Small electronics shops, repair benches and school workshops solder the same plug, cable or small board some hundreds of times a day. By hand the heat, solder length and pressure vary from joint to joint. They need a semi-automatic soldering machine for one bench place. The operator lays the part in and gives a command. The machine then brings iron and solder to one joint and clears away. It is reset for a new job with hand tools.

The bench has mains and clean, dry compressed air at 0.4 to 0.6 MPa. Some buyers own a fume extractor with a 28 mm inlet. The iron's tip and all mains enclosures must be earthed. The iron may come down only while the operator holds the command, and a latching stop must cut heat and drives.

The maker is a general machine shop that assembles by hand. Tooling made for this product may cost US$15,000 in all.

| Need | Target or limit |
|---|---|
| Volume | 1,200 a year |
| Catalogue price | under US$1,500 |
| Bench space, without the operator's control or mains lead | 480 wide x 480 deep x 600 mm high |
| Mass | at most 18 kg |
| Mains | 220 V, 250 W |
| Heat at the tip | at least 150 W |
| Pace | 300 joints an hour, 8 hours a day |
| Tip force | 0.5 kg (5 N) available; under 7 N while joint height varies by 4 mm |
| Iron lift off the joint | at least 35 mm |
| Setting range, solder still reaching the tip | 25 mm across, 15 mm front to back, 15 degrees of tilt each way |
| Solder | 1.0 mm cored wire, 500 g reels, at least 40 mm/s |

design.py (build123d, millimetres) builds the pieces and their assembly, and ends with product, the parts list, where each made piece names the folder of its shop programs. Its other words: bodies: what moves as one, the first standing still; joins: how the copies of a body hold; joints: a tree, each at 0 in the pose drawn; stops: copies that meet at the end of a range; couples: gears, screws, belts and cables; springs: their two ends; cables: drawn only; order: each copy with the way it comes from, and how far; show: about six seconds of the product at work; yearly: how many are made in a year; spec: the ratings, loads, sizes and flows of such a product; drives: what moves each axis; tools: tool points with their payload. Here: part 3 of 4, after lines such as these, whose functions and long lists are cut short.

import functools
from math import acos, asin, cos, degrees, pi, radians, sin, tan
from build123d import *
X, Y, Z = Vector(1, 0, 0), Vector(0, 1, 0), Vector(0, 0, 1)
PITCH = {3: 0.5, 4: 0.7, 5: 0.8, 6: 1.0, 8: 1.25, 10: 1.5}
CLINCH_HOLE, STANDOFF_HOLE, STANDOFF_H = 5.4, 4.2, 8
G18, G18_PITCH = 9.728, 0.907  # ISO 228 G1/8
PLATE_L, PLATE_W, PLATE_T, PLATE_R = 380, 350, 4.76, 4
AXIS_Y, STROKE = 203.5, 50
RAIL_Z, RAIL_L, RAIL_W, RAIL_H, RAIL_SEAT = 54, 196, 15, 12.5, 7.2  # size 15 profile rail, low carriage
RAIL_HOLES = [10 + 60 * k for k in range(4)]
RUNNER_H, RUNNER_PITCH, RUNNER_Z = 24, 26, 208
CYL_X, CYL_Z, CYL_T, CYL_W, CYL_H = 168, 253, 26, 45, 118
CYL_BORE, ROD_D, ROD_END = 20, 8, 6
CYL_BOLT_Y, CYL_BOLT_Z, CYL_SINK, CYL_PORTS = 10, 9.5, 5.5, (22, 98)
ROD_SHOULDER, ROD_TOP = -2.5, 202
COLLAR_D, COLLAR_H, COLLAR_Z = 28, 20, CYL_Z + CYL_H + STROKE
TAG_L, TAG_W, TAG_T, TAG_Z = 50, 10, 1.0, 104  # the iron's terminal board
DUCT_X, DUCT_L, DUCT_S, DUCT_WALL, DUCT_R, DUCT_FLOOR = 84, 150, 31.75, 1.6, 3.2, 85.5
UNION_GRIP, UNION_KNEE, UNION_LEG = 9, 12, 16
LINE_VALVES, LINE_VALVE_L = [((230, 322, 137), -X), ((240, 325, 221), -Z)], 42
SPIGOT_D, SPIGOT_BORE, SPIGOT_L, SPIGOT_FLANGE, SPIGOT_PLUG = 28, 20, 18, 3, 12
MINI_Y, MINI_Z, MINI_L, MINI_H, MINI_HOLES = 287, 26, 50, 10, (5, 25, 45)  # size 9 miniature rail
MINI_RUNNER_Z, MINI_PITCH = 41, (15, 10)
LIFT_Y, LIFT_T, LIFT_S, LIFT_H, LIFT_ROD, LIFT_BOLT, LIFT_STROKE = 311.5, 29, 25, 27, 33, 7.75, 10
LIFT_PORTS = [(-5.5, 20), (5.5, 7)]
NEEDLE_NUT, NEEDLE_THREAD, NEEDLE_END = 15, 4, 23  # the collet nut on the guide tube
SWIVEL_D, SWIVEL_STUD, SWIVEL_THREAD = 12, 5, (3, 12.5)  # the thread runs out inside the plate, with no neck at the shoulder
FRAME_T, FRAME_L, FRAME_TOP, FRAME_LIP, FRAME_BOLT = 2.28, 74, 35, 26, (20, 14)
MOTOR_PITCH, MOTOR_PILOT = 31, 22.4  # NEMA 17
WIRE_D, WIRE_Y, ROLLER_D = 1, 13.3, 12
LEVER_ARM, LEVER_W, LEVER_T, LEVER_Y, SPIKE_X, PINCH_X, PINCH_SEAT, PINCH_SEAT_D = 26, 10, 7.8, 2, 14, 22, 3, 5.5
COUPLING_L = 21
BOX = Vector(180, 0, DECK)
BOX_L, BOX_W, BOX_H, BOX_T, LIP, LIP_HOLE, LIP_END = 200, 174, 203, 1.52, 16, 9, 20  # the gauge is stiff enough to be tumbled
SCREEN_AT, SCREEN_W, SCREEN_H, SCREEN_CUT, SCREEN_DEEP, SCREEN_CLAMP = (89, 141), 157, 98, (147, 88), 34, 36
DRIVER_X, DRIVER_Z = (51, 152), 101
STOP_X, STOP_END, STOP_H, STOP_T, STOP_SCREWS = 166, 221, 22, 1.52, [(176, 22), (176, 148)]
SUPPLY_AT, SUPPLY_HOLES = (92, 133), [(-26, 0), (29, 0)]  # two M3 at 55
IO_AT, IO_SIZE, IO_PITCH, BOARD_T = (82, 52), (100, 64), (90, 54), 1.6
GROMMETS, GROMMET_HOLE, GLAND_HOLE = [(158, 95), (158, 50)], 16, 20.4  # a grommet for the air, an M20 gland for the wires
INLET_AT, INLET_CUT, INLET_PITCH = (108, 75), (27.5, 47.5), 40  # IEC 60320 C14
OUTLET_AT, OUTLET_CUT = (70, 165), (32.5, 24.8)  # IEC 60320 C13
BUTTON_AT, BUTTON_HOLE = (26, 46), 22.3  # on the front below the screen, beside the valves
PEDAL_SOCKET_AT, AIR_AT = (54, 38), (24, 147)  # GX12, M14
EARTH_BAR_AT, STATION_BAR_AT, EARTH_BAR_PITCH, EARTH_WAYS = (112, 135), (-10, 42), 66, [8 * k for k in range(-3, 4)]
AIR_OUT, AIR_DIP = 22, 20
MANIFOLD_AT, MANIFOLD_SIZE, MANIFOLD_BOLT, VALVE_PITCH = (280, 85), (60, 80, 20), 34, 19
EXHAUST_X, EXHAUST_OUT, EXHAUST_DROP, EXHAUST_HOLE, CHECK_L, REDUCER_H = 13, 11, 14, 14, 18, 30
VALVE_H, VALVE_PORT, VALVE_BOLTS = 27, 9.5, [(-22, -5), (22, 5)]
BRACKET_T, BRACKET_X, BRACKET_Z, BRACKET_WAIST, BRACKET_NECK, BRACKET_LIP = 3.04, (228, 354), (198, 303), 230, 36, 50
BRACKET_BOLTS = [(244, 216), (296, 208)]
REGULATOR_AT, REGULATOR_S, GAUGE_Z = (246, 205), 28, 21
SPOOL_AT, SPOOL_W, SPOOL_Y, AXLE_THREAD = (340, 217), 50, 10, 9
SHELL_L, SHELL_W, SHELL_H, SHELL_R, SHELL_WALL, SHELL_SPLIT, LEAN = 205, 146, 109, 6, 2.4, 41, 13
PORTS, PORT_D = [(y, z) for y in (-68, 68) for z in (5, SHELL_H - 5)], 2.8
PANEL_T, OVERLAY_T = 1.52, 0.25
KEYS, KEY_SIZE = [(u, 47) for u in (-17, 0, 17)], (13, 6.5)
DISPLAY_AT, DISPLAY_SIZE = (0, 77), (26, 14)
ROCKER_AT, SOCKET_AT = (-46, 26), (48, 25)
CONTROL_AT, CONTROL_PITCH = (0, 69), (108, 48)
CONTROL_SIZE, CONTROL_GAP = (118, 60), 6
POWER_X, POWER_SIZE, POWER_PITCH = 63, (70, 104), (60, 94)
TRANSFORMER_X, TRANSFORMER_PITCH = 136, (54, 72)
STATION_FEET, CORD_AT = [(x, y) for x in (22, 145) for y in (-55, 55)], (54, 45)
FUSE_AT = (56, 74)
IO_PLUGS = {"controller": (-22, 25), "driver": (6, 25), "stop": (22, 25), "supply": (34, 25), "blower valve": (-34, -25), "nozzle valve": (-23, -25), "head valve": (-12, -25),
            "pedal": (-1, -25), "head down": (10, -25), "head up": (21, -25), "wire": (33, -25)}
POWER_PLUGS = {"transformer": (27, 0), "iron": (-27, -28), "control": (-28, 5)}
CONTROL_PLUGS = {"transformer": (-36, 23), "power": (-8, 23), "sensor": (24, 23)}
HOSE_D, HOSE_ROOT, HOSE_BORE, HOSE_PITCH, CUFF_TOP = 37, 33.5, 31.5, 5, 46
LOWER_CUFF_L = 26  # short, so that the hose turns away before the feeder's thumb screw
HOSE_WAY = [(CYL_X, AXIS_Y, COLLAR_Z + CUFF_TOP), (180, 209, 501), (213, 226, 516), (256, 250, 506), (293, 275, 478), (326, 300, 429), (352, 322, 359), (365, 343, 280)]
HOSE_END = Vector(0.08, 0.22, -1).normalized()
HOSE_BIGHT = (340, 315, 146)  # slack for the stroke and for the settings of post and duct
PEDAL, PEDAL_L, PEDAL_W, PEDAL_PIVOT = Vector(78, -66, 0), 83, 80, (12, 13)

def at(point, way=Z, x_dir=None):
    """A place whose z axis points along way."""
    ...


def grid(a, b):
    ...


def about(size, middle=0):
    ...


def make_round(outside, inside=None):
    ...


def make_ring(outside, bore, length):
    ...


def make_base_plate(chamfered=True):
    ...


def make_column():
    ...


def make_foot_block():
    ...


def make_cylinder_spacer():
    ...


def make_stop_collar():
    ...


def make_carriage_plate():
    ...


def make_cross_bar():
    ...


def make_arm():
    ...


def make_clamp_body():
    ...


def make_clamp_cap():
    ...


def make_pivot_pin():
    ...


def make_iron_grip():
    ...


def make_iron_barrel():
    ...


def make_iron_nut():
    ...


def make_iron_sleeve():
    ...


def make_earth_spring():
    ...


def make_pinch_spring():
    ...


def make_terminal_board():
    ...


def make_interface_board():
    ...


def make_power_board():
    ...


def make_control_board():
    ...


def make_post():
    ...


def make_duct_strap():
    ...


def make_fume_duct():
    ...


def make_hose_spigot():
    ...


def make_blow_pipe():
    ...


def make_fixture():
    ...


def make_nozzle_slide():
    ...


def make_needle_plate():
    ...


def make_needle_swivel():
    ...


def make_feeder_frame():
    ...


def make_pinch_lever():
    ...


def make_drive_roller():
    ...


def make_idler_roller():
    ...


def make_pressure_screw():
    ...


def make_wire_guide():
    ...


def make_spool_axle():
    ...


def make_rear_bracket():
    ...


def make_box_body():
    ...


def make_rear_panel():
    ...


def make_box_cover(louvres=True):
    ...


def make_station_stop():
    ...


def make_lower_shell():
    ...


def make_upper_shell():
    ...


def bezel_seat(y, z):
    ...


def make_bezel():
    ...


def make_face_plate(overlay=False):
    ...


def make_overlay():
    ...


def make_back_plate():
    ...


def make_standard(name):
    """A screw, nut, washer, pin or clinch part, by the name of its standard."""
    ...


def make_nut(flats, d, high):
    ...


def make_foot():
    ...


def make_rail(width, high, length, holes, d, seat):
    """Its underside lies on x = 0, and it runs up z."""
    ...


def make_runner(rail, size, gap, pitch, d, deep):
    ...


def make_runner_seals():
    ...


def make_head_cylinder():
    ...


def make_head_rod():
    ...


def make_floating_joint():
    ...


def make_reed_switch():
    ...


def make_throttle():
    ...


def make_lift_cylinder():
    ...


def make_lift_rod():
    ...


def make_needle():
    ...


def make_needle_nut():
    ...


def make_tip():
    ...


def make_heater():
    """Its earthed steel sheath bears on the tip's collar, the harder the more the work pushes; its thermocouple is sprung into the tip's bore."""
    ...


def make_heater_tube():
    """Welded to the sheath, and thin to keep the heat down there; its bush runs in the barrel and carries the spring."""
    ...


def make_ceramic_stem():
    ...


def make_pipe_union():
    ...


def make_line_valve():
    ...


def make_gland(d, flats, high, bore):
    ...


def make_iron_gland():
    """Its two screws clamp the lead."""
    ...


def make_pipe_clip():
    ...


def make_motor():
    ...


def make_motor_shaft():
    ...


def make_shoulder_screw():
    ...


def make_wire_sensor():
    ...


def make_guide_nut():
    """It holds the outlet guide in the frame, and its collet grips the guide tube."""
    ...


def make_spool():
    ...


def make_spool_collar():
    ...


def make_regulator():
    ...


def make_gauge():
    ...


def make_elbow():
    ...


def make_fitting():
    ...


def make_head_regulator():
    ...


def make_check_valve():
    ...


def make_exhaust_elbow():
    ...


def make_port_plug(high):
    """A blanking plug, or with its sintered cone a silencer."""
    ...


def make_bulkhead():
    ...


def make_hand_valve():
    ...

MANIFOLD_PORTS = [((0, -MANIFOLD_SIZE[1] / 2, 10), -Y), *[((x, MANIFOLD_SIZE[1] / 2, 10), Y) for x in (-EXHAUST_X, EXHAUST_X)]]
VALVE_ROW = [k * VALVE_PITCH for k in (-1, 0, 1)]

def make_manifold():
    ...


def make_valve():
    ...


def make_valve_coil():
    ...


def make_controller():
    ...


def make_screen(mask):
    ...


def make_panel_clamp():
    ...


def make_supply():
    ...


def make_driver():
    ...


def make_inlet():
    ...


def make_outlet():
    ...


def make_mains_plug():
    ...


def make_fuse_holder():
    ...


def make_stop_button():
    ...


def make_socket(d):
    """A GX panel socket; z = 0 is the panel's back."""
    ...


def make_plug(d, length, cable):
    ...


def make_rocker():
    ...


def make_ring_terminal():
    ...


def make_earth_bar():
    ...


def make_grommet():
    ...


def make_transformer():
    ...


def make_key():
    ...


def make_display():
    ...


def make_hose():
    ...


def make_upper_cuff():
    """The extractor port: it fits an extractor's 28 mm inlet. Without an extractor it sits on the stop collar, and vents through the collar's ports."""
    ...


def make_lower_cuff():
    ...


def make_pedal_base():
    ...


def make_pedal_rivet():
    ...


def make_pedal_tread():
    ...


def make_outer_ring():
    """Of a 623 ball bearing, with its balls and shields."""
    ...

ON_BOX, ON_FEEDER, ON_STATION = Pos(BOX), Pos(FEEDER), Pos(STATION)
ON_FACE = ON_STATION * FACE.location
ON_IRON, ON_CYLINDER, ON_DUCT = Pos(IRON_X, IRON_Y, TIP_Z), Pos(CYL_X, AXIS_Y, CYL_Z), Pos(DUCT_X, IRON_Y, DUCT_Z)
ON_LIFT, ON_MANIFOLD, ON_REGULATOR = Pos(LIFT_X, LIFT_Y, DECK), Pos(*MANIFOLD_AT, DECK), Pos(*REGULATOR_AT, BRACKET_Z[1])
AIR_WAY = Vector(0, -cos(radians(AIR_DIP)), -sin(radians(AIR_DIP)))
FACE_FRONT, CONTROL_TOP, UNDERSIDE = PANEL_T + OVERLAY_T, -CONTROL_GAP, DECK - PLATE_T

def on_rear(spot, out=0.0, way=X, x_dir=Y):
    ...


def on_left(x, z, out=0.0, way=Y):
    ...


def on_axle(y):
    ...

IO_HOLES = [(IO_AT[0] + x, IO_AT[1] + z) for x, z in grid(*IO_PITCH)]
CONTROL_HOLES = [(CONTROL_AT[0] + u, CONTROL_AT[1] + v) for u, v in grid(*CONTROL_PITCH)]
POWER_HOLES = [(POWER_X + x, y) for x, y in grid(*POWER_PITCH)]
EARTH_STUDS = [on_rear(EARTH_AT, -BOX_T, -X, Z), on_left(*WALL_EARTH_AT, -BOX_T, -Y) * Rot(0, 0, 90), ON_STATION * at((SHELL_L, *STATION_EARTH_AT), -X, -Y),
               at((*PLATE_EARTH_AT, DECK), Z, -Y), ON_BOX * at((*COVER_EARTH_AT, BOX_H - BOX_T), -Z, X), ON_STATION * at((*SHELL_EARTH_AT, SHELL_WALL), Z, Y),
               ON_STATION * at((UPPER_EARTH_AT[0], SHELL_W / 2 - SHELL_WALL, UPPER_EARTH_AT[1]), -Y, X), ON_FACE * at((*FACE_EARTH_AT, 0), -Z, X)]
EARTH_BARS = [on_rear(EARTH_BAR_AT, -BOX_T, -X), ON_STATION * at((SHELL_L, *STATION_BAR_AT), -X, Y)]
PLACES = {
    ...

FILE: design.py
    "Interface screw": [on_left(x, z, -STANDOFF_H - BOARD_T, -Y) for x, z in IO_HOLES],
    "Grommet": [on_left(*GROMMETS[0], 0, -Y)],
    "Wire gland": [on_left(*GROMMETS[1])],
    "Wire gland nut": [on_left(*GROMMETS[1], -BOX_T, -Y)],
    "Stepper driver": [ON_BOX * at((sum(DRIVER_X) / 2, BOX_T, DRIVER_Z), Y, X)],
    "Driver screw": [ON_BOX * at((x, 0, DRIVER_Z), -Y) for x in DRIVER_X],
    "Mains inlet": [on_rear(INLET_AT)],
    "Inlet screw": [on_rear((y, INLET_AT[1]), 3) for y in about(INLET_PITCH, INLET_AT[0])],
    "Inlet nut": [on_rear((y, INLET_AT[1]), -BOX_T, -X, Z) for y in about(INLET_PITCH, INLET_AT[0])],
    "Station outlet": [on_rear(OUTLET_AT)],
    "Station plug": [on_rear(OUTLET_AT)],
    "Stop button": [ON_BOX * at((0, *BUTTON_AT), -X, -Y)],
    "Button nut": [ON_BOX * at((BOX_T, *BUTTON_AT), X, Y)],
    "Pedal socket": [on_rear(PEDAL_SOCKET_AT, -BOX_T)],
    "Pedal socket nut": [on_rear(PEDAL_SOCKET_AT)],
    "Pedal plug": [on_rear(PEDAL_SOCKET_AT, -BOX_T)],
    "Earth screw": [stud * at((0, 0, -t), -Z) for stud, t in zip(EARTH_STUDS, (BOX_T, BOX_T, PANEL_T, PLATE_T, BOX_T, SHELL_WALL, SHELL_WALL))],
    "Earth stud": [EARTH_STUDS[-1] * Pos(0, 0, -PANEL_T)],
    "Earth bar": EARTH_BARS,
    "Earth bar screw": [bar * at((x, 0, -t), -Z) for bar, t in zip(EARTH_BARS, (BOX_T, PANEL_T)) for x in about(EARTH_BAR_PITCH)],
    "Earth washer": EARTH_STUDS,
    "Earth terminal": [stud * Pos(0, 0, 0.5) for stud in EARTH_STUDS],
    "Earth nut": [stud * Pos(0, 0, 1.3) for stud in EARTH_STUDS],
    "Air bulkhead": [on_rear(AIR_AT, 0, X, AIR_WAY)],
    "Bulkhead nut": [on_rear(AIR_AT, -BOX_T, -X)],
    "Release ring": [on_rear(AIR_AT, AIR_OUT, AIR_WAY, X) * Pos(0, 0, 20)],
    "Hand valve": [on_rear(AIR_AT, AIR_OUT, AIR_WAY, AIR_WAY.cross(X)) * Pos(0, 0, 21)],
    "Station stop": [ON_BOX * Pos(STOP_X, 0, BOX_H)],
    "Stop screw": [ON_BOX * Pos(x, y, BOX_H + STOP_T) for x, y in STOP_SCREWS],
    "Rear bracket": [Pos(BRACKET_X[0], BOX_W, BRACKET_Z[0])],
    "Bracket screw": [at((x, BOX_W + BRACKET_T, z), Y) for x, z in BRACKET_BOLTS],
    "Spool axle": [on_axle(0)],
    "Axle screw": [at((SPOOL_AT[0], BOX_W - BOX_T, SPOOL_AT[1]), -Y)],
    "Solder spool": [on_axle(SPOOL_Y)],
    "Spool collar": [on_axle(SPOOL_Y + SPOOL_W + 0.2)],
    "Spool collar screw": [on_axle(SPOOL_Y + SPOOL_W + 4.2) * at((8, 0, 0), X)],
    "Regulator": [ON_REGULATOR],
    "Regulator nut": [ON_REGULATOR * at((0, 0, -BRACKET_T), -Z)],
    "Gauge": [ON_REGULATOR * at((-REGULATOR_S / 2, 0, GAUGE_Z), -X, (0, 1, 1))],
    **{name: [ON_STATION] for name in ("Lower shell", "Upper shell", "Bezel")},
    "Face plate": [ON_FACE],
    "Overlay": [ON_FACE * Pos(0, 0, PANEL_T)],
    "Bezel screw": [ON_STATION * at(bezel_seat(y, z), -X) for y, z in PORTS],
    "Back plate": [ON_STATION * at((SHELL_L, 0, 0), X, Y)],
    "Back screw": [ON_STATION * at((SHELL_L + PANEL_T, y, z), X) for y, z in PORTS],
    "Cord gland": [ON_STATION * at((SHELL_L + PANEL_T, *CORD_AT), X)],
    "Cord gland nut": [ON_STATION * at((SHELL_L, *CORD_AT), -X)],
    "Fuse holder": [ON_STATION * at((SHELL_L + PANEL_T, *FUSE_AT), X, Z)],
    "Fuse holder nut": [ON_STATION * at((SHELL_L, *FUSE_AT), -X)],
    "Station foot": [ON_STATION * Pos(x, y, 0) for x, y in STATION_FEET],
    "Transformer": [ON_STATION * Pos(TRANSFORMER_X, 0, SHELL_WALL)],
    "Transformer screw": [ON_STATION * at((TRANSFORMER_X + x, y, 0), -Z) for x, y in grid(*TRANSFORMER_PITCH)],
    "Power standoff": [ON_STATION * Pos(x, y, 0) for x, y in POWER_HOLES],
    "Power board": [ON_STATION * Pos(POWER_X, 0, STANDOFF_H)],
    "Power board screw": [ON_STATION * Pos(x, y, STANDOFF_H + BOARD_T) for x, y in POWER_HOLES],
    "Control standoff": [ON_FACE * at((u, v, 0), -Z) for u, v in CONTROL_HOLES],
    "Control board": [ON_FACE * Pos(*CONTROL_AT, CONTROL_TOP - BOARD_T)],
    "Control board screw": [ON_FACE * Pos(u, v, PANEL_T) for u, v in CONTROL_HOLES],
    "Control board nut": [ON_FACE * at((u, v, CONTROL_TOP - BOARD_T), -Z) for u, v in CONTROL_HOLES],
    "Display": [ON_FACE * Pos(*DISPLAY_AT, CONTROL_TOP)],
    "Key": [ON_FACE * Pos(u, v, CONTROL_TOP) for u, v in KEYS],
    "Station switch": [ON_FACE * Pos(*ROCKER_AT, PANEL_T)],
    "Iron socket": [ON_FACE * Pos(*SOCKET_AT, 0)],
    "Iron socket nut": [ON_FACE * Pos(*SOCKET_AT, FACE_FRONT)],
    "Iron plug": [ON_FACE * Pos(*SOCKET_AT, 0)],
    "Fume hose": [Pos()],
    "Upper cuff": [Pos(CYL_X, AXIS_Y, COLLAR_Z)],
    "Lower cuff": [ON_DUCT * at((DUCT_L + SPIGOT_FLANGE + LOWER_CUFF_L, 0, 0), -X)],
    "Pedal base": [Pos(PEDAL)],
    "Pedal tread": [Pos(PEDAL)],
    "Pedal rivet": [at(PEDAL + (PEDAL_PIVOT[0], 0, PEDAL_PIVOT[1]), Y)],
}

# ---------------------------------------------------------------- parts list

AL, STEEL, SHEET, STAINLESS, BRASS = "aluminium 6061-T6", "mild steel S235", "steel DC01", "stainless steel 303", "brass C360"
FREE_CUTTING = "free-cutting steel 11SMnPb30"
ANODISED, SLATE, BLACK = "aluminium", "#3a444a paint", "black paint"
MADE = {
    "Base plate": (STEEL, "#59636b paint"),
    **{name: (AL, ANODISED) for name in ("Column", "Foot block", "Cylinder spacer", "Carriage plate", "Cross bar", "Arm", "Clamp body", "Clamp cap", "Post", "Duct strap",
                                         "Hose spigot", "Fixture", "Nozzle slide", "Needle plate", "Pinch lever", "Stop collar")},
    **{name: (STAINLESS, "stainless steel") for name in ("Pivot pin", "Iron barrel", "Iron nut", "Iron sleeve", "Pressure screw")},
    "Iron grip": (AL, "#15171a anodised"),
    "Earth spring": ("stainless steel 304", "stainless steel"),
    "Pinch spring": ("stainless steel 304", "stainless steel"),
    "Fume duct": ("stainless steel 304", "blackened steel"),
    "Blow pipe": ("stainless steel 304", "stainless steel"),
    "Needle swivel": (FREE_CUTTING, "nickel"),
    "Wire guide": (BRASS, "brass"),
    "Feeder frame": (SHEET, "zinc steel"),
    "Drive roller": ("steel C45", "blackened steel"),
    "Idler roller": ("steel C45", "blackened steel"),
    "Spool axle": (FREE_CUTTING, "blackened steel"),
    "Rear bracket": (STEEL, BLACK),
    "Station stop": (SHEET, BLACK),
    **{name: (SHEET, SLATE) for name in ("Box body", "Rear panel", "Box cover")},
    **{name: ("aluminium 6063-T6", "#47484a paint") for name in ("Lower shell", "Upper shell")},
    "Bezel": ("ABS V0", "#5d656e plastic"),
    "Face plate": ("aluminium 5052-H32", "aluminium"),
    "Overlay": ("PET", "#1d1f22 plastic"),
    "Back plate": ("aluminium 5052-H32", BLACK),
    **{name: ("FR4", "green plastic") for name in ("Terminal board", "Interface board", "Power board", "Control board")},
}

STANDARD = {  # threads that turn or ride on a slide and have no lock nut take medium threadlocker
    "Foot screw": "ISO4762 M4x10", "Column screw": "ISO4762 M6x16", "Foot block screw": "ISO4762 M5x25", "Rail screw": "ISO4762 M4x16", "Carriage screw": "ISO4762 M4x12",
    "Cylinder screw": "ISO4762 M5x45", "Reed switch screw": "ISO4026 M2.5x3", "Collar nut": "ISO4035 M8", "Bar screw": "ISO4762 M5x25", "Arm washer": "ISO7089 M5", "Arm screw": "ISO4762 M5x25",
    "Tilt screw": "ISO4026 M4x5", "Tilt stop pin": "ISO2338 2.5x14", "Clamp screw": "ISO4762 M4x20", "Post screw": "ISO4017 M5x16", "Strap screw": "ISO7380 M3x10",
    "Spigot screw": "ISO7380 M3x6", "Clip screw": "ISO7380 M3x5", "Fixture screw": "ISO4762 M4x10", "Nozzle rail screw": "ISO4762 M3x12",
    "Slide screw": "ISO4762 M3x16", "Nozzle cylinder screw": "ISO4762 M4x16", "Rod screw": "ISO4762 M3x12", "Needle plate washer": "ISO7089 M4",
    "Needle plate screw": "ISO4762 M4x12", "Swivel nut": "ISO10511 M5", "Needle screw": "ISO4762 M3x6", "Feeder screw": "ISO7380 M4x10", "Motor screw": "ISO7380 M3x6",
    "Roller screw": "ISO4026 M3x4", "Release pin": "ISO2338 4x30", "Idler screw": "ISO4762 M3x12", "Manifold screw": "ISO4762 M4x25",
    "Valve screw": "ISO4762 M3x35", "Body nut": "CLINCH M4", "Panel nut": "CLINCH M4", "Cover nut": "CLINCH M4", "Box screw": "ISO7380 M4x10", "Panel screw": "ISO7045 M4x6",
    "Cover screw": "ISO7045 M4x6", "Panel clamp screw": "ISO7045 M3x8", "Supply screw": "ISO7045 M3x5", "Interface standoff": "STANDOFF M3x8", "Interface screw": "ISO7045 M3x8",
    "Driver screw": "ISO7045 M4x8", "Inlet screw": "ISO7045 M3x8", "Inlet nut": "ISO4032 M3", "Earth screw": "ISO7045 M4x10", "Earth nut": "ISO4032 M4",
    "Stop screw": "ISO7380 M4x6", "Bracket screw": "ISO7380 M4x8", "Axle screw": "ISO7380 M4x12", "Spool collar screw": "ISO4026 M4x4", "Bezel screw": "TAPPING 3.5x16",
    "Back screw": "TAPPING 3.5x16", "Station foot": "FOOT 20x9", "Transformer screw": "ISO7380 M4x8", "Power standoff": "STANDOFF M3x8", "Power board screw": "ISO7045 M3x8",
    "Control board screw": "ISO7380 M3x12", "Control board nut": "ISO4032 M3", "Duct screw": "ISO4026 M4x16", "Feeder nut": "CLINCH M4",
    "Lever nut": "ISO10511 M4", "Pressure nut": "ISO4032 M5", "Column dowel": "ISO2338 4x12", "Post dowel": "ISO2338 5x10", "Post washer": "ISO7089 M5",
    "Earth stud": "STUD M4x10", "Earth bar screw": "ISO7045 M4x8",
}


def thread(d, start, way, length, pitch=None, male=False):
    return {"male": male, "d": d, "pitch": pitch or PITCH.get(d, G18_PITCH), "from": Vector(start), "to": Vector(start) + way * length}


def unit(name, material, finish, grams, *threads):
    return {"bought": name, "material": material, "finish": finish, "grams": grams, **({"threads": threads} if threads else {})}


def panel_nut(d, pitch, high, grams):
    return unit(f"panel nut M{d} x {pitch}", "brass", "nickel", grams, thread(d, O, Z, high, pitch))


O = Vector()
G18_STUD = thread(G18, O, -Z, 6, male=True)
HEAD_RAIL = "profile rail and carriage 15, low, 196 long, 7.8 kN"
NOZZLE_RAIL = "profile rail and carriage miniature 9, standard, 50 long, 1.86 kN"
HEAD_CYLINDER = f"free-mount air cylinder {CYL_BORE} x {STROKE}, double-acting, through rod {ROD_D}, magnetic piston"
NOZZLE_CYLINDER = "free-mount air cylinder 12 x 10, double-acting, inside thread M3"
MOTOR = "NEMA stepper motor 17, 42 x 40, D shaft 5, 0.42 N m, 1.5 A"
VALVE = "pneumatic solenoid valve 5/2 for a manifold, G1/8, 24 V DC 3 W"
CONTROLLER = "PLC with 5 inch touch screen, 24 V 6 W, 8 inputs, 8 transistor outputs"
BULKHEAD = "push-in bulkhead elbow M14, 6 mm tube"
ELEMENT = "soldering iron heater 48 V 200 W, steel sheath with welded earth lead, sprung type K thermocouple"
NEEDLE = "solder feed needle for wire 0.5 to 1.2, with collet nut for a 4 mm guide tube"
HOSE = "corrugated fume hose 32 with rubber cuffs"
FOOT_SWITCH = "foot switch, momentary, 10 A 250 V, 80 x 83, with return spring"
BOUGHT = {
    "Foot": unit("rubber foot 30 x 20 with moulded-in washer, screw hole M4", "rubber", "black rubber", 13),
    "Head rail": unit(HEAD_RAIL, "bearing steel", "ground steel", 245),
    "Head runner": unit(HEAD_RAIL, "bearing steel", "ground steel", 140, *[thread(4, (-RUNNER_H, y, z), X, 6) for y, z in grid(RUNNER_PITCH, RUNNER_PITCH)]),
    "Runner seal": unit(HEAD_RAIL, "acetal", "#1c8a52 plastic", 5),
    "Head cylinder": unit(HEAD_CYLINDER, "aluminium", "aluminium", 270, *[thread(5, (0, CYL_W / 2, z), -Y, 6) for z in CYL_PORTS]),
    "Head rod": unit(HEAD_CYLINDER, "steel", "chrome", 95, thread(ROD_END, Z * ROD_SHOULDER, -Z, 10, male=True), thread(ROD_D, Z * ROD_TOP, -Z, CYL_Z + ROD_TOP - COLLAR_Z, male=True)),
    "Floating joint": unit("floating joint M6 for a T-slot", "brass", "brass", 13, thread(ROD_END, O, -Z, 12)),
    "Reed switch": unit("reed switch for a 4 mm cylinder groove, 24 V 100 mA", "pa6", "black plastic", 3, thread(2.5, Z * 8, -X, 3.2, 0.45)),
    "Throttle": unit("one-way flow control elbow M5, 4 mm tube", "brass", "#deded6 plastic", 8, thread(5, O, -Z, 4, male=True)),
    "Tip": unit("soldering tip, iron-plated copper, with sensor bore, 200 W series", "copper", "nickel", 10),
    "Heater": unit(ELEMENT, "stainless steel", "stainless steel", 7),
    "Heater tube": unit(ELEMENT, "stainless steel", "stainless steel", 5),
    "Ceramic stem": unit(ELEMENT, "ceramic", "white ceramic", 1),
    "Iron gland": unit("cable gland M10 x 1 with a two-screw clamp, cable 5", "brass", "nickel", 4, thread(10, O, -Z, 6, 1, True)),
    "Pipe clip": unit("one-ear pipe clip 4 mm, M3", "stainless steel", "stainless steel", 1),
    "Pipe union": unit("push-in union elbow with O-rings, 4 mm tube", "PBT", "black plastic", 3),
    "Pipe ball": unit("stainless ball 3, grade 304", "stainless steel 304", "stainless steel", 0.11),
    "Line valve": unit("in-line flow control valve, push-in, 4 mm tube", "PBT", "black plastic", 12),
    "Nozzle rail": unit(NOZZLE_RAIL, "bearing steel", "ground steel", 19),
    "Nozzle runner": unit(NOZZLE_RAIL, "bearing steel", "blackened steel", 16, *[thread(3, (-MINI_H, y, z), X, 3) for y, z in grid(*MINI_PITCH)]),
    "Nozzle cylinder": unit(NOZZLE_CYLINDER, "aluminium", "aluminium", 42, *[thread(4, (LIFT_T / 2, s * LIFT_BOLT, LIFT_H / 2), -X, 8) for s in (-1, 1)],
                            *[thread(5, (x, LIFT_S / 2, z), -Y, 5) for x, z in LIFT_PORTS]),
    "Nozzle rod": unit(NOZZLE_CYLINDER, "stainless steel", "stainless steel", 8, thread(3, Z * LIFT_ROD, -Z, 6)),
    "Needle": unit(NEEDLE, "stainless steel", "stainless steel", 6, thread(5, Z * NEEDLE_NUT, Z, NEEDLE_THREAD, 0.5, True)),
    "Needle nut": unit(NEEDLE, "brass", "nickel", 2, thread(5, Z * NEEDLE_NUT, Z, NEEDLE_THREAD, 0.5)),
    "Guide nut": unit("push-in connector, inside thread M8 x 1, 4 mm tube", "brass", "nickel", 9, thread(8, O, Z, 8, 1)),
    "Feed motor": unit(MOTOR, "steel", "black paint", 270, *[thread(3, (x, y, 0), -Z, 4.5) for x, y in grid(MOTOR_PITCH, MOTOR_PITCH)]),
    "Feed motor shaft": unit(MOTOR, "steel", "ground steel", 10),
    "Lever spacer": unit("PTFE washer 5 x 9 x 2", "PTFE", "white plastic", 0.2),
    "Lever screw": unit("shoulder screw 5 x 10, M4", "steel", "blackened steel", 3.8, thread(4, O, -Z, 8, male=True)),
    "Idler shim": unit("spacer sleeve 3 x 5 x 1.5", "steel", "zinc steel", 0.2),
    "Idler inner ring": {"bought": "BEARING 623"},
    "Idler outer ring": {"bought": "BEARING 623"},
    "Wire sensor": unit("solder wire motion sensor, follower roller and optical disc, 24 V 20 mA", "pa6", "black plastic", 14, thread(8, O, Z, 9, 1)),
    "Solder wire": unit("cored solder wire 1.0", "tin", "tin", 0.5),
    "Manifold": unit("valve manifold, 3 stations, G1/8", "aluminium", "aluminium", 170, *[thread(G18, point, -way, 8) for point, way in MANIFOLD_PORTS],
                     *[thread(3, (x, row + y, MANIFOLD_SIZE[2]), -Z, 10) for row in VALVE_ROW for x, y in VALVE_BOLTS]),
    "Valve": unit(VALVE, "aluminium", "aluminium", 58, *[thread(G18, (x, 0, VALVE_H), -Z, 8) for x in (-VALVE_PORT, VALVE_PORT)]),
    "Valve coil": unit(VALVE, "pa6 over copper", "black plastic", 60),
    "Port plug": unit("screw plug G1/8", "brass", "brass", 5, G18_STUD),
    "Valve fitting": unit("push-in fitting G1/8, 4 mm tube", "brass", "nickel", 7, G18_STUD),
    "Head regulator": unit("screw-in pressure regulator G1/8 with reverse flow, 0.05 to 0.2 MPa, 4 mm tube", "brass", "nickel", 20, G18_STUD),
    "Check valve": unit("non-return valve G1/8, male and female, 10 bar", "brass", "nickel", 18, G18_STUD, thread(G18, Z * CHECK_L, -Z, 8)),
    "Exhaust elbow": unit("street elbow G1/8", "brass", "nickel", 18, G18_STUD, thread(G18, (EXHAUST_DROP, 0, EXHAUST_OUT), -X, 8)),
    "Silencer": unit("sintered silencer G1/8", "bronze", "brass", 7, G18_STUD),
    "Elbow": unit("push-in elbow G1/8, 6 mm tube, swivelling, 10 bar", "brass", "black plastic", 10, G18_STUD),
    "Controller": unit(CONTROLLER, "ABS", "#8c8c88 plastic", 340, *[thread(3, (0, y, -SCREEN_DEEP), Z, 8) for y in about(2 * SCREEN_CLAMP)]),
    "Controller mask": unit(CONTROLLER, "PET", "#53555c plastic", 5),
    "Controller screen": unit(CONTROLLER, "glass", "#cfd0f6 plastic", 10),
    "Panel clamp": unit("panel clamp for touch screens", "steel", "zinc steel", 12),
    "Power supply": unit("enclosed power supply 24 V 50 W, 2.2 A, 99 x 82 x 30", "aluminium", "aluminium", 230, *[thread(3, (x, y, 0), Z, 4) for x, y in SUPPLY_HOLES]),
    "Grommet": unit("rubber grommet 16 x 11.5", "rubber", "black rubber", 1),
    "Wire gland": unit("cable gland M20 x 1.5 with a four-hole insert", "pa6", "black plastic", 8, thread(20, O, -Z, 6, 1.5, True)),
    "Wire gland nut": panel_nut(20, 1.5, 4, 6),
    "Stepper driver": unit("microstepping driver 9 to 42 V, 3.5 A", "aluminium", "black paint", 200, *[thread(4, (x, 0, 0), Z, 8) for x in about(DRIVER_X[1] - DRIVER_X[0])]),
    "Mains inlet": unit("IEC appliance inlet with switch and fuse, C14, 10 A, screwed", "pa6", "black plastic", 30),
    "Station outlet": unit("IEC appliance outlet C13, 10 A 250 V, snap-in", "pa6", "black plastic", 12),
    "Station plug": unit("IEC plug C14, angled, 10 A 250 V", "PVC", "black plastic", 30),
    "Stop button": unit("emergency stop 22 mm, latching, two break contacts, 250 V 6 A", "pa6", "red plastic", 45, thread(22, O, -Z, 14, 1, True)),
    "Button nut": panel_nut(22, 1, 5, 8),
    "Pedal socket": unit("keyed round pedal socket M12, 2 poles, 125 V 5 A", "zinc", "nickel", 6, thread(12, O, Z, 9.5, 1, True)),
    "Pedal socket nut": panel_nut(12, 1, 2, 1),
    "Pedal plug": unit("keyed round pedal plug M12, 2 poles, 125 V 5 A", "zinc", "nickel", 12, thread(12, Z * 4.5, Z, 5, 1)),
    "Earth washer": unit("toothed lock washer DIN 6798 A 4.3", "spring steel", "zinc steel", 0.14),
    "Earth terminal": unit("ring terminal M4, earth", "copper", "tin", 1),
    "Earth bar": unit("earth terminal bar, 7 ways, a screw for each wire, 63 A", "brass", "brass", 46, *[thread(4, (x, 0, 0), Z, 9) for x in about(EARTH_BAR_PITCH)]),
    "Air bulkhead": unit(BULKHEAD, "brass", "#e4e4dc plastic", 24, thread(14, O, -Z, 14, 1, True)),
    "Release ring": unit(BULKHEAD, "acetal", "#1f8fd6 plastic", 0.2),
    "Bulkhead nut": panel_nut(14, 1, 4, 3),
    "Hand valve": unit("plug-in hand shut-off elbow, 6 mm tube", "PBT", "black plastic", 16),
    "Solder spool": unit("reel of cored solder wire 1.0, 500 g", "tin", "#b9b2d2 plastic", 520),
    "Spool collar": unit("shaft collar DIN 705 A 8", "steel", "blackened steel", 9, thread(4, (8, 0, 4), -X, 4)),
    "Regulator": unit("miniature air regulator G1/8, 0.05 to 0.7 MPa, panel neck M20", "aluminium", "black paint", 95, thread(20, O, -Z, 12, 1.5, True),
                      *[thread(G18, way * REGULATOR_S / 2 + Z * GAUGE_Z, -way, 8) for way in (-X, Y, -Y)]),
    "Regulator nut": panel_nut(20, 1.5, 5, 7),
    "Gauge": unit("miniature pressure gauge 21, 1 MPa, back entry G1/8", "brass", "white paint", 18, G18_STUD),
    "Cord gland": unit("cable gland M12 x 1.5, cable 6", "pa6", "black plastic", 4, thread(12, O, -Z, 6, 1.5, True)),
    "Cord gland nut": panel_nut(12, 1.5, 3, 2),
    "Fuse holder": unit("panel fuse holder 5 x 20, M12, with fuse T1.6 A 250 V", "pa6", "black plastic", 6, thread(12, O, -Z, 10, 1, True)),
    "Fuse holder nut": panel_nut(12, 1, 3, 2),
    "Transformer": unit("mains transformer EI 86, 220 V to 48 V, 200 VA at 25% duty, and 9 V 3 VA, with thermal fuse", "steel", "#6b5d3f paint", 1900,
                        *[thread(4, (x, y, 0), Z, 4) for x, y in grid(*TRANSFORMER_PITCH)]),
    "Control standoff": unit("spacer sleeve 3.2 x 6 x 6", "brass", "nickel", 1),
    "Display": unit("LED display, 3 digits of 7 segments, red", "epoxy", "#6e3a40 plastic", 3),
    "Key": unit("tact switch 6 x 6 with oval cap, 12 V 50 mA", "ABS", "white plastic", 1),
    "Station switch": unit("rocker switch 21 x 15, snap-in, 250 V 6 A, with insulated locking receptacles", "pa6", "black plastic", 4),
    "Iron socket": unit("keyed round iron socket M16, 6 poles, 125 V 5 A", "zinc", "nickel", 10, thread(16, O, Z, 9.5, 1, True)),
    "Iron socket nut": {**panel_nut(16, 1, 2, 2), "finish": "blackened steel"},
    "Iron plug": unit("keyed round iron plug M16, 6 poles, 125 V 5 A", "zinc", "black plastic", 22, thread(16, Z * 4.5, Z, 5, 1)),
    "Fume hose": unit(HOSE, "PP", "#85898d plastic", 90),
    "Upper cuff": unit(HOSE, "rubber", "#94989c plastic", 18),
    "Lower cuff": unit(HOSE, "rubber", "#94989c plastic", 19),
    "Pedal base": unit(FOOT_SWITCH, "ABS", "#c4c8bc plastic", 65),
    "Pedal tread": unit(FOOT_SWITCH, "ABS", "#c4c8bc plastic", 35),
    "Pedal rivet": unit(FOOT_SWITCH, "steel", "nickel", 5),
}
THREADS = {  # of made pieces that screw into each other
    "Iron grip": [thread(14, Z * 92, Z, 12, 1), thread(10, Z * 183, Z, 9, 1)],
    "Iron barrel": [thread(14, Z * 94, Z, 8, 1, True), thread(16, Z * 52.5, Z, 8, 1, True)],
    "Iron nut": [thread(16, Z * 51, Z, 11, 1)],
    "Wire guide": [thread(8, Z * 2, Z, 7, 1, True)],
    "Pressure screw": [thread(5, O, Z, 12, male=True)],
    "Needle swivel": [thread(SWIVEL_STUD, Z * SWIVEL_THREAD[0], Z, SWIVEL_THREAD[1] - SWIVEL_THREAD[0], male=True)],
    "Feeder frame": [thread(5, (PINCH_X, LEVER_Y + LEVER_T / 2, FRAME_TOP), -Z, FRAME_T)],
}
BLACK_SCREWS = ("Clamp screw", "Bezel screw", "Back screw", "Tilt screw", "Stop screw", "Strap screw", "Control board screw")


def copies(name, shape=None):
    shape = shape or make_standard(STANDARD[name])
    return [place * shape for place in PLACES[name]]


if __name__ == "__main__":
    assembly = Compound(children=[
        *copies("Base plate", make_base_plate()),  # Base plate
        *copies("Foot", make_foot()),  # Foot
        *copies("Foot screw"),  # Foot screw
        *copies("Column", make_column()),  # Column
        *copies("Column dowel"),  # Column dowel
        *copies("Foot block", make_foot_block()),  # Foot block
        *copies("Column screw"),  # Column screw
        *copies("Foot block screw"),  # Foot block screw
        *copies("Head rail", make_rail(RAIL_W, RAIL_H, RAIL_L, RAIL_HOLES, 4, RAIL_SEAT)),  # Head rail
        *copies("Head runner", make_runner((RAIL_W, RAIL_H), (34, RUNNER_H, 41), 4.5, (RUNNER_PITCH, RUNNER_PITCH), 4, 6)),  # Head runner
        *copies("Runner seal", make_runner_seals()),  # Runner seal
        *copies("Rail screw"),  # Rail screw
        *copies("Carriage plate", make_carriage_plate()),  # Carriage plate
        *copies("Carriage screw"),  # Carriage screw
        *copies("Cylinder spacer", make_cylinder_spacer()),  # Cylinder spacer
        *copies("Head cylinder", make_head_cylinder()),  # Head cylinder
        *copies("Head rod", make_head_rod()),  # Head rod
        *copies("Floating joint", make_floating_joint()),  # Floating joint
        *copies("Cylinder screw"),  # Cylinder screw
        *copies("Reed switch", make_reed_switch()),  # Reed switch
        *copies("Reed switch screw"),  # Reed switch screw
        *copies("Throttle", make_throttle()),  # Throttle
        *copies("Stop collar", make_stop_collar()),  # Stop collar
        *copies("Collar nut"),  # Collar nut
        *copies("Cross bar", make_cross_bar()),  # Cross bar
        *copies("Bar screw"),  # Bar screw
        *copies("Arm", make_arm()),  # Arm
        *copies("Arm washer"),  # Arm washer
        *copies("Arm screw"),  # Arm screw
        *copies("Tilt screw"),  # Tilt screw
        *copies("Tilt stop pin"),  # Tilt stop pin
        *copies("Pivot pin", make_pivot_pin()),  # Pivot pin
        *copies("Clamp body", make_clamp_body()),  # Clamp body
        *copies("Clamp cap", make_clamp_cap()),  # Clamp cap
        *copies("Clamp screw"),  # Clamp screw
        *copies("Iron grip", make_iron_grip()),  # Iron grip
        *copies("Iron nut", make_iron_nut()),  # Iron nut
        *copies("Iron sleeve", make_iron_sleeve()),  # Iron sleeve
        *copies("Tip", make_tip()),  # Tip
        *copies("Heater", make_heater()),  # Heater
        *copies("Heater tube", make_heater_tube()),  # Heater tube
        *copies("Ceramic stem", make_ceramic_stem()),  # Ceramic stem
        *copies("Iron barrel", make_iron_barrel()),  # Iron barrel
        *copies("Earth spring", make_earth_spring()),  # Earth spring
        *copies("Terminal board", make_terminal_board()),  # Terminal board
        *copies("Iron gland", make_iron_gland()),  # Iron gland
        *copies("Post", make_post()),  # Post
        *copies("Post dowel"),  # Post dowel
        *copies("Post washer"),  # Post washer
        *copies("Post screw"),  # Post screw
        *copies("Fume duct", make_fume_duct()),  # Fume duct
        *copies("Duct strap", make_duct_strap()),  # Duct strap
        *copies("Duct screw"),  # Duct screw
        *copies("Strap screw"),  # Strap screw
        *copies("Hose spigot", make_hose_spigot()),  # Hose spigot
        *copies("Spigot screw"),  # Spigot screw
        *copies("Blow pipe", make_blow_pipe()),  # Blow pipe
        *copies("Pipe ball", make_standard("BALL 3")),  # Pipe ball
        *copies("Pipe clip", make_pipe_clip()),  # Pipe clip
        *copies("Clip screw"),  # Clip screw
        *copies("Pipe union", make_pipe_union()),  # Pipe union
        *copies("Line valve", make_line_valve()),  # Line valve
        *copies("Fixture", make_fixture()),  # Fixture
        *copies("Fixture screw"),  # Fixture screw
        *copies("Nozzle rail", make_rail(9, 6.5, MINI_L, MINI_HOLES, 3, 3)),  # Nozzle rail
        *copies("Nozzle runner", make_runner((9, 6.5), (20, MINI_H, 28.9), 2, MINI_PITCH, 3, 3)),  # Nozzle runner
        *copies("Nozzle rail screw"),  # Nozzle rail screw
        *copies("Nozzle slide", make_nozzle_slide()),  # Nozzle slide
        *copies("Slide screw"),  # Slide screw
        *copies("Nozzle cylinder", make_lift_cylinder()),  # Nozzle cylinder
        *copies("Nozzle rod", make_lift_rod()),  # Nozzle rod
        *copies("Nozzle cylinder screw"),  # Nozzle cylinder screw
        *copies("Rod screw"),  # Rod screw
        *copies("Needle plate", make_needle_plate()),  # Needle plate
        *copies("Needle plate washer"),  # Needle plate washer
        *copies("Needle plate screw"),  # Needle plate screw
        *copies("Needle swivel", make_needle_swivel()),  # Needle swivel
        *copies("Swivel nut"),  # Swivel nut
        *copies("Needle", make_needle()),  # Needle
        *copies("Needle nut", make_needle_nut()),  # Needle nut
        *copies("Needle screw"),  # Needle screw
        *copies("Feeder frame", make_feeder_frame()),  # Feeder frame
        *copies("Feeder nut"),  # Feeder nut
        *copies("Feeder screw"),  # Feeder screw
        *copies("Feed motor", make_motor()),  # Feed motor
        *copies("Feed motor shaft", make_motor_shaft()),  # Feed motor shaft
        *copies("Motor screw"),  # Motor screw
        *copies("Drive roller", make_drive_roller()),  # Drive roller
        *copies("Roller screw"),  # Roller screw
        *copies("Pinch lever", make_pinch_lever()),  # Pinch lever
        *copies("Lever spacer", make_ring(9, 5.1, LEVER_Y)),  # Lever spacer
        *copies("Lever screw", make_shoulder_screw()),  # Lever screw
        *copies("Lever nut"),  # Lever nut
        *copies("Release pin"),  # Release pin
        *copies("Idler shim", make_ring(5, 3.1, 1.5)),  # Idler shim
        *copies("Idler inner ring", make_ring(5.2, 3, 4)),  # Idler inner ring
        *copies("Idler outer ring", make_outer_ring()),  # Idler outer ring
        *copies("Idler roller", make_idler_roller()),  # Idler roller
        *copies("Idler screw"),  # Idler screw
        *copies("Pinch spring", make_pinch_spring()),  # Pinch spring
        *copies("Pressure screw", make_pressure_screw()),  # Pressure screw
        *copies("Pressure nut"),  # Pressure nut
        *copies("Wire guide", make_wire_guide()),  # Wire guide
        *copies("Guide nut", make_guide_nut()),  # Guide nut
        *copies("Wire sensor", make_wire_sensor()),  # Wire sensor
        *copies("Solder wire", make_round([(WIRE_D, 0), (WIRE_D, 90)])),  # Solder wire
        *copies("Manifold", make_manifold()),  # Manifold
        *copies("Manifold screw"),  # Manifold screw
        *copies("Valve", make_valve()),  # Valve
        *copies("Valve coil", make_valve_coil()),  # Valve coil
        *copies("Valve screw"),  # Valve screw
        *copies("Port plug", make_port_plug(4)),  # Port plug
        *copies("Valve fitting", make_fitting()),  # Valve fitting
        *copies("Head regulator", make_head_regulator()),  # Head regulator
        *copies("Check valve", make_check_valve()),  # Check valve
        *copies("Exhaust elbow", make_exhaust_elbow()),  # Exhaust elbow
        *copies("Silencer", make_port_plug(16)),  # Silencer
        *copies("Elbow", make_elbow()),  # Elbow
        *copies("Box body", make_box_body()),  # Box body
        *copies("Rear panel", make_rear_panel()),  # Rear panel
        *copies("Box cover", make_box_cover()),  # Box cover
        *copies("Body nut"),  # Body nut
        *copies("Panel nut"),  # Panel nut
        *copies("Cover nut"),  # Cover nut
        *copies("Box screw"),  # Box screw
        *copies("Panel screw"),  # Panel screw
        *copies("Cover screw"),  # Cover screw
        *copies("Controller", make_controller()),  # Controller
        *copies("Controller mask", make_screen(mask=True)),  # Controller mask
        *copies("Controller screen", make_screen(mask=False)),  # Controller screen
        *copies("Panel clamp", make_panel_clamp()),  # Panel clamp
        *copies("Panel clamp screw"),  # Panel clamp screw
        *copies("Power supply", make_supply()),  # Power supply
        *copies("Supply screw"),  # Supply screw
        *copies("Interface standoff"),  # Interface standoff
        *copies("Interface board", make_interface_board()),  # Interface board
        *copies("Interface screw"),  # Interface screw
        *copies("Grommet", make_grommet()),  # Grommet
        *copies("Wire gland", make_gland(20, 24, 20, 11.5)),  # Wire gland
        *copies("Wire gland nut", make_nut(24, 20, 4)),  # Wire gland nut
        *copies("Stepper driver", make_driver()),  # Stepper driver
        *copies("Driver screw"),  # Driver screw
        *copies("Mains inlet", make_inlet()),  # Mains inlet
        *copies("Inlet screw"),  # Inlet screw
        *copies("Inlet nut"),  # Inlet nut
        *copies("Station outlet", make_outlet()),  # Station outlet
        *copies("Station plug", make_mains_plug()),  # Station plug
        *copies("Stop button", make_stop_button()),  # Stop button
        *copies("Button nut", make_nut(27, 22, 5)),  # Button nut
        *copies("Pedal socket", make_socket(12)),  # Pedal socket
        *copies("Pedal socket nut", make_nut(14, 12, 2)),  # Pedal socket nut
        *copies("Pedal plug", make_plug(12, 34, 6)),  # Pedal plug
        *copies("Earth screw"),  # Earth screw
        *copies("Earth stud"),  # Earth stud
        *copies("Earth bar", make_earth_bar()),  # Earth bar
        *copies("Earth bar screw"),  # Earth bar screw
        *copies("Earth washer", make_ring(8, 4.3, 0.5)),  # Earth washer
        *copies("Earth terminal", make_ring_terminal()),  # Earth terminal
        *copies("Earth nut"),  # Earth nut
        *copies("Air bulkhead", make_bulkhead()),  # Air bulkhead
        *copies("Bulkhead nut", make_nut(17, 14, 4)),  # Bulkhead nut
        *copies("Release ring", make_ring(12, 6.1, 2)),  # Release ring
        *copies("Hand valve", make_hand_valve()),  # Hand valve
        *copies("Station stop", make_station_stop()),  # Station stop
        *copies("Stop screw"),  # Stop screw
        *copies("Rear bracket", make_rear_bracket()),  # Rear bracket
        *copies("Bracket screw"),  # Bracket screw
        *copies("Spool axle", make_spool_axle()),  # Spool axle
        *copies("Axle screw"),  # Axle screw
        *copies("Solder spool", make_spool()),  # Solder spool
        *copies("Spool collar", make_spool_collar()),  # Spool collar
        *copies("Spool collar screw"),  # Spool collar screw
        *copies("Regulator", make_regulator()),  # Regulator
        *copies("Regulator nut", make_nut(24, 20, 5)),  # Regulator nut
        *copies("Gauge", make_gauge()),  # Gauge
        *copies("Lower shell", make_lower_shell()),  # Lower shell
        *copies("Upper shell", make_upper_shell()),  # Upper shell
        *copies("Bezel", make_bezel()),  # Bezel
        *copies("Face plate", make_face_plate()),  # Face plate
        *copies("Overlay", make_overlay()),  # Overlay
        *copies("Bezel screw"),  # Bezel screw
        *copies("Back plate", make_back_plate()),  # Back plate
        *copies("Back screw"),  # Back screw
        *copies("Cord gland", make_gland(12, 15, 14, 6.1)),  # Cord gland
        *copies("Cord gland nut", make_nut(15, 12, 3)),  # Cord gland nut
        *copies("Fuse holder", make_fuse_holder()),  # Fuse holder
        *copies("Fuse holder nut", make_nut(15, 12, 3)),  # Fuse holder nut
        *copies("Station foot"),  # Station foot
        *copies("Transformer", make_transformer()),  # Transformer
        *copies("Transformer screw"),  # Transformer screw
        *copies("Power standoff"),  # Power standoff
        *copies("Power board", make_power_board()),  # Power board
        *copies("Power board screw"),  # Power board screw
        *copies("Control standoff", make_ring(6, 3.2, CONTROL_GAP)),  # Control standoff
        *copies("Control board", make_control_board()),  # Control board
        *copies("Control board screw"),  # Control board screw
        *copies("Control board nut"),  # Control board nut
        *copies("Display", make_display()),  # Display
        *copies("Key", make_key()),  # Key
        *copies("Station switch", make_rocker()),  # Station switch
        *copies("Iron socket", make_socket(16)),  # Iron socket
        *copies("Iron socket nut", make_nut(19, 16, 2)),  # Iron socket nut
        *copies("Iron plug", make_plug(16, 48, 5)),  # Iron plug
        *copies("Fume hose", make_hose()),  # Fume hose
        *copies("Upper cuff", make_upper_cuff()),  # Upper cuff
        *copies("Lower cuff", make_lower_cuff()),  # Lower cuff
        *copies("Pedal base", make_pedal_base()),  # Pedal base
        *copies("Pedal tread", make_pedal_tread()),  # Pedal tread
        *copies("Pedal rivet", make_pedal_rivet()),  # Pedal rivet
    ])


# ---------------------------------------------------------------- product

def every(*names):
    return [f"{name}-{k + 1}" for name in names for k in range(len(PLACES[name]))]


def place_of(copy):
    name, _, number = copy.rpartition("-")
    return PLACES[name][int(number) - 1]


def put(names, way, travel=60):
    """One step: whole pieces, single copies or a group, all from one side."""
    return {"put": [copy for name in names.split(", ") for copy in (every(name) if name in PLACES else [name])], "from": way, "travel": travel}


def fit(*names, travel=30, side=1):
    """Steps that bring each copy in along its own axis."""
    steps = []
    for name in names:
        ways = {}
        for copy in put(name, Z)["put"]:
            ways.setdefault(tuple(round(side * v, 6) + 0.0 for v in Plane(place_of(copy)).z_dir), []).append(copy)
        steps += [{"put": group, "from": way, "travel": travel} for way, group in ways.items()]
    return steps


def earth_stud(k):
    return [f"Earth {name}-{k}" for name in ("screw", "washer", "terminal", "nut")]


def group(name, first, *steps):
    return {"group": name, "steps": [{"put": put(first, Z)["put"]}, *steps]}


def joined(names, host, how):
    return [[copy, host + "-1", how] for copy in every(*names.split(", "))]


def slide(name, on, moves, point, axis, limits, **more):
    return {"name": name, "type": "slide", "on": on, "moves": moves, "at": point, "axis": axis, "range": limits, **more}


def hinge(name, on, moves, point, axis, **more):
    return {"name": name, "type": "hinge", "on": on, "moves": moves, "at": point, "axis": axis, **more}


def spot(copy, *point):
    """A point of a copy, in the product's frame."""
    return (place_of(copy) * Pos(*point)).position


def end(copy, point, way, body="frame"):
    """Where a cable leaves a copy, and the way in which it leaves."""
    return body, spot(copy, *point), spot(copy, *(Vector(point) + way)) - spot(copy, *point)


def via(point, way=None, body="frame"):
    return body, Vector(point), way


def cable(d, finish, *stations):
    """From one end, through plain points of the frame or stations with a way of their own, to the other end."""
    stations = [s if isinstance(s[0], str) else via(s) for s in stations]
    through = []
    for k, (body, point, way) in enumerate(stations):
        if way is None:
            way = (point - stations[k - 1][1]).normalized() + (stations[k + 1][1] - point).normalized()
        through.append([body, point, Vector(way).normalized() * (-1 if k == len(stations) - 1 else 1)])
    return {"d": d, "finish": finish, "through": through}


def grommet(which, k, count):
    """The way out of the box for one of the cables that share the grommet or the gland."""
    x, z = GROMMETS[which]
    a = radians(360 * k / count)
    return [via(BOX + (x + 3.5 * cos(a), BOX_W + y, z + 3.5 * sin(a)), Y) for y in (-14, (10, 24)[which])]


def interface(name):
    return end("Interface board-1", (*IO_PLUGS[name], BOARD_T), Z)


def power(name):
    return end("Power board-1", (*POWER_PLUGS[name], BOARD_T), Z)


def control(name):
    return end("Control board-1", (*CONTROL_PLUGS[name], 0), -Z)


def supply(k):
    """The power supply's terminals: L, N, earth, 0 V, 24 V."""
    return end("Power supply-1", (42, 9.5 * (k - 2), 21), Z)


def outlet(k):
    return end("Station outlet-1", (7 * (k - 1), 0, -30), -Z)


def fitting(k):
    return end(f"Valve fitting-{k}", (0, 0, 14), Z)


def line_valve(k, side):
    return end(f"Line valve-{k}", (0, 0, side * LINE_VALVE_L / 2), Z * side)


def throttle(k, body="frame"):
    return end(f"Throttle-{k}", (21, 0, 8.5), X, body)


def head_regulator(k):
    return end(f"Head regulator-{k}", (0, 0, REDUCER_H), Z)


def button(x, y):
    return end("Stop button-1", (x, y, -42), -Z)


def earth_bar(k, way, side):
    """One terminal of an earth bar, for one wire from above (-1) or below (1)."""
    return end(f"Earth bar-{k}", (EARTH_WAYS[way], 2 * side, 4), Y * side)


def iron_core(d, finish, pad, turn):
    """A core of the iron's lead, bowed between gland and board so that the element can float."""
    out = Vector(cos(radians(turn)), sin(radians(turn)), 0)
    return cable(d, finish, end("Iron gland-1", out * 1.5 - Z * 6, -Z, "iron"), via(spot("Iron grip-1", *(out * 5 + Z * 168)), -Z, "iron"),
                 via(spot("Terminal board-1", pad[0] + 3, pad[1], TAG_T + 3), -Z, "element"), end("Terminal board-1", (*pad, TAG_T), Z, "element"))


LIVE, EARTH, NEUTRAL = (end("Mains inlet-1", (x, y, -32), -Z) for x, y in ((-7, -15), (0, -11), (7, -15)))
STUD, WALL_STUD, STATION_STUD, PLATE_STUD, COVER_STUD, SHELL_STUD, UPPER_STUD, FACE_STUD = (end(copy, (16, 0, 2), X) for copy in every("Earth terminal"))
BROWN, BLUE, GREEN, RED, GREY, RUBBER, TUBE = "brown plastic", "blue plastic", "#7fb52a plastic", "red plastic", "grey plastic", "black rubber", "#e6e8e2 plastic"

# Supply rails
#   220 V, 1.2 A: mains inlet (switch, fuse T3.15 A) to the power supply, and through the stop button's first contact to the station's outlet (its own fuse: T1.6 A).
#   Earth: inlet to the bar on the rear panel; from there one wire each to supply, outlet and the studs of rear panel, left wall, cover and base plate;
#     by the station's cord to its own bar, and on to back plate, both shells, face plate and iron socket; by the iron's lead to the heater's sheath, which bears on the tip.
#   24 V, 2.2 A: power supply to the interface board (fuse 2 A). Always on: controller 0.25 A, reed switches, wire sensor, pedal.
#   24 V switched: the stop button's second contact holds relay K1, which feeds the stepper driver (0.6 A) and the three valve coils (0.13 A each).
#   48 V, 4.2 A rms: station transformer, through fuse, cut-out relay, bridge and switch on the power board, unsmoothed to the heater.
#   12 V and 5 V, 0.1 A: the transformer's 9 V winding, rectified on the control board.
# Drivers and inputs
#   Feed motor, 1.5 A a phase: stepper driver, four-core cable; step and direction come from the controller by way of the interface board.
#   Head, nozzle and blower valves: controller outputs, with their diodes on the interface board. Without current the head rises,
#     and its valve has current only while the pedal is held down.
#   Pedal, both reed switches, wire sensor: controller inputs, each on its plug of the interface board.
#   Tip thermocouple: amplified at its cold junction on the terminal board; by lead and socket to the control board, whose comparator opens the cut-out relay at 540 C.
#   Mains phase: from the 9 V winding to the control board's chip, which switches the heater at zero crossings only, and on for at most 17 of 20 cycles.
# Air, clean and dry: regulator (0.4 MPa), hand valve, non-return valve, manifold. The non-return valve keeps the head up if the air fails.
#   The head has a regulator of its own in each line. Both exhausts leave the box through the base plate.
# Fume: the duct's mouth, spigot, lower cuff, hose and upper cuff, which is the port for the user's extractor.
CABLES = [
    # mains and earth
    cable(2.4, BROWN, LIVE, (326, 108, 102), (315, 128, 134), supply(0)),
    cable(2.4, BLUE, NEUTRAL, (332, 117, 104), (319, 124, 140), supply(1)),
    cable(2.4, GREEN, EARTH, (336, 108, 104), (346, 110, 132), (370, 112, 140), earth_bar(1, 3, 1)),
    cable(2.4, GREEN, earth_bar(1, 5, 1), (366, 128, 142), (340, 126, 146), (320, 130, 157), supply(2)),
    cable(2.4, GREEN, earth_bar(1, 0, -1), (364, 92, 173), (342, 90, 172), (334, 76, 180), outlet(1)),
    cable(2.4, GREEN, earth_bar(1, 1, 1), (375, 88, 142), (376, 70, 130), STUD),
    cable(2.4, GREEN, earth_bar(1, 6, -1), (372, 138, 186), (362, 152, 204), (351, 168, 198), WALL_STUD),
    cable(2.4, GREEN, earth_bar(1, 2, 1), (368, 98, 138), (362, 84, 118), (364, 80, 60), (360, 56, 44), (358, 54, 32), PLATE_STUD),
    # the cover's earth, and below it the driver's two leads, each have a loop that lets the cover be laid beside the box
    cable(2.4, GREEN, earth_bar(1, 4, -1), (364, 122, 186), (326, 126, 194), (274, 130, 200), (266, 112, 214), (310, 100, 218), (352, 92, 219), (368, 74, 222), COVER_STUD),
    cable(2.4, BROWN, LIVE, (332, 92, 86), (331, 66, 80), (316, 46, 66), (286, 46, 57), (256, 45, 56), (238, 38, 61), button(-6, -5)),
    cable(2.4, BROWN, button(-6, 5), (240, 39, 70), (258, 48, 64), (288, 49, 64), (318, 44, 76), (324, 41, 102), (322, 42, 134), (320, 48, 170), (330, 60, 188), outlet(0)),
    cable(2.4, BLUE, NEUTRAL, (336, 121, 92), (346, 122, 130), (340, 100, 146), (324, 84, 176), (334, 78, 190), outlet(2)),
    # 24 V and signals
    cable(2, "black plastic", supply(3), (310, 128, 158), (298, 124, 116), interface("supply")),
    cable(2, RED, supply(4), (308, 124, 164), (296, 120, 116), interface("supply")),
    cable(5, GREY, end("Controller-1", (-10, -21, -SCREEN_DEEP - 9), -Z), (246, 104, 128), (242, 128, 103), interface("controller")),
    cable(3, GREY, button(6, 0), (236, 30, 80), (246, 54, 91), (250, 88, 96), (260, 122, 91), (280, 145, 95), interface("stop")),
    cable(4, GREY, end("Stepper driver-1", (-22, 38, 18), Y), (258, 30, 70), (256, 44, 86), (254, 46, 130), (250, 46, 196), (250, 76, 218), (252, 106, 196), (258, 112, 135),
          (264, 136, 105), interface("driver")),
    *[cable(3, RUBBER, end(f"Valve coil-{k + 1}", (-55, 0, 48), Z), (227 + 4 * k, 88 + 15 * k, 110 - 2 * k), (228 + 10 * k, 134, 84), (228 + 11 * k, 143, 58), interface(name))
      for k, name in enumerate(("blower valve", "nozzle valve", "head valve"))],
    cable(3, GREY, end("Pedal socket-1", (0, 0, -6.5), -Z), (345, 76, 56), (322, 118, 54), (280, 136, 52), interface("pedal")),
    cable(4, RUBBER, end("Stepper driver-1", (22, 38, 18), Y), (306, 30, 70), (306, 43, 88), (300, 45, 130), (280, 48, 180), (274, 66, 204), (282, 80, 176), (308, 58, 150), (314, 58, 96),
          (326, 84, 66), *grommet(1, 0, 4), (354, 216, 66), end("Feed motor-1", (27, 0, -34.5), X)),
    cable(2.5, RUBBER, interface("head down"), (296, 138, 66), (330, 144, 79), *grommet(1, 1, 4), (318, 210, 98), (232, 190, 180), (218, 187, 258), (204, 187, 279),
          end("Reed switch-1", (0, 0, -8), X)),
    cable(2.5, RUBBER, interface("head up"), (300, 142, 62), (326, 147, 74), *grommet(1, 2, 4), (312, 212, 94), (230, 212, 185), (216, 225, 270), (198, 223, 315),
          end("Reed switch-2", (0, 0, -8), X)),
    cable(2.5, RUBBER, interface("wire"), (308, 144, 56), (330, 146, 67), *grommet(1, 3, 4), (362, 218, 54), (356, 246, 60), end("Wire sensor-1", (-9, 0, 14), -X)),

    # the pedal's cord lies coiled and tied on the bench
    cable(6, "#eeeee8 plastic", end("Pedal base-1", (PEDAL_L - 6, 0, 8), X), via((170, -65, 8), X), (233, -48, 8), (277, -60, 4), (293, -96, 3), (302, -124, 3), (334, -126, 3), (361, -92, 3), (352, -59, 3),
          (303, -39, 4), (280, -6, 3), (254, 10, 3), (246, -17, 3), (291, -49, 4), (306, -85, 3), (320, -110, 3), (344, -95, 3), (328, -68, 6), (296, -45, 9), (271, -22, 9), (246, -11, 9), (247, -37, 13),
          (281, -56, 10), (298, -80, 11), (314, -66, 22), (320, -36, 36), (348, -21, 44), (385, -14, 52), (424, 18, 60), via((431, 37, 62), Y), end("Pedal plug-1", (0, 0, 34), Z)),
    cable(1.5, "black plastic", via((276, -63, 5), Z), (283, -56, 14), (296, -43, 13), via((304, -35, 5), -Z), (297, -42, 0.8), (283, -56, 0.8), via((276, -63, 4), -Z)),  # its twist tie
    # air
    cable(6, TUBE, end("Elbow-2", (20, 0, 14), X), (330, 178, 312), (396, 174, 280), (414, 130, 262), (410, 60, 258), (406, 2, 248), (402, -30, 215), end("Hand valve-1", (28, 0, 25), X)),
    cable(6, TUBE, end("Air bulkhead-1", (0, 0, -14), -Z), via((344, 24, 150), -Z), via((344, 18, 64), -Z), end("Elbow-1", (20, 0, 14), X)),
    cable(4, "black plastic", fitting(1), (304, 76, 112), (338, 122, 120), *grommet(0, 0, 5), (332, 228, 146), (300, 254, 215), (284, 262, 300), (258, 280, 330), (242, 320, 304), line_valve(2, -1)),
    cable(4, TUBE, line_valve(2, 1), (256, 326, 178), via((278, 324, 153), -Z), line_valve(1, -1)),
    cable(4, TUBE, line_valve(1, 1), via((192, 328, 126), -Z), (212, 330, 114), via((238, 316, 116), -Y), end("Pipe union-1", (UNION_LEG, 0, UNION_KNEE), X, "duct")),
    cable(4, TUBE, fitting(2), (288, 92, 110), (328, 126, 113), *grommet(0, 3, 5), (314, 222, 106), (264, 256, 94), (236, 312, 82), (198, 330, 56), throttle(3, "post")),
    cable(4, TUBE, fitting(3), (306, 93, 107), (336, 126, 114), *grommet(0, 4, 5), (320, 226, 106), (268, 262, 93), (244, 318, 68), (204, 332, 40), throttle(4, "post")),
    cable(4, TUBE, head_regulator(1), (280, 106, 128), (304, 116, 136), (328, 132, 126), *grommet(0, 2, 5), (328, 226, 138), (298, 288, 200), (276, 308, 270), (250, 282, 320), (195, 246, 326), throttle(1)),
    cable(4, TUBE, head_regulator(2), (304, 108, 120), (332, 130, 127), *grommet(0, 1, 5), (333, 228, 142), (303, 292, 202), (281, 312, 272), (254, 280, 327), (218, 240, 349), throttle(2)),
    cable(HOSE_D, BOUGHT["Fume hose"]["finish"], end("Fume hose-1", HOSE_WAY[-1], HOSE_END, "head"), via(HOSE_BIGHT, body="duct"), end("Lower cuff-1", O, -Z, "duct")),
    # solder wire: spool to feeder, guide tube, and its end at the needle
    cable(WIRE_D, "tin", end("Solder spool-1", (0, 22.5, 30), -X), (376, 222, 160), (390, 238, 94), (386, 268, 66), end("Solder wire-1", (0, 0, 90), Z)),
    cable(4, "white plastic", end("Guide nut-1", (0, 0, COUPLING_L), Z), via((202, 298, 72), -X), end("Needle nut-1", (0, 0, NEEDLE_END), Z, "needle")),  # bowed, for the needle's settings
    cable(WIRE_D, "tin", end("Needle-1", (0, 0, -20), -Z, "needle"), end("Needle-1", (0, 0, -36), Z, "needle")),
    # station
    cable(6, RUBBER, end("Station plug-1", (0, 24, 26), Y), (410, 76, 248), (426, 118, 278), end("Cord gland-1", (0, 0, 14), Z)),
    cable(2.4, BROWN, end("Cord gland-1", (0, 0, -6), -Z), (350, 148, 284), (338, 146, 300), end("Fuse holder-1", (0, 0, -34), -Z)),
    cable(2.4, BROWN, end("Fuse holder-1", (5.5, 0, -24), X), (345, 142, 330), (240, 146, 288), end("Station switch-1", (-3.5, 0, -17), -Z)),
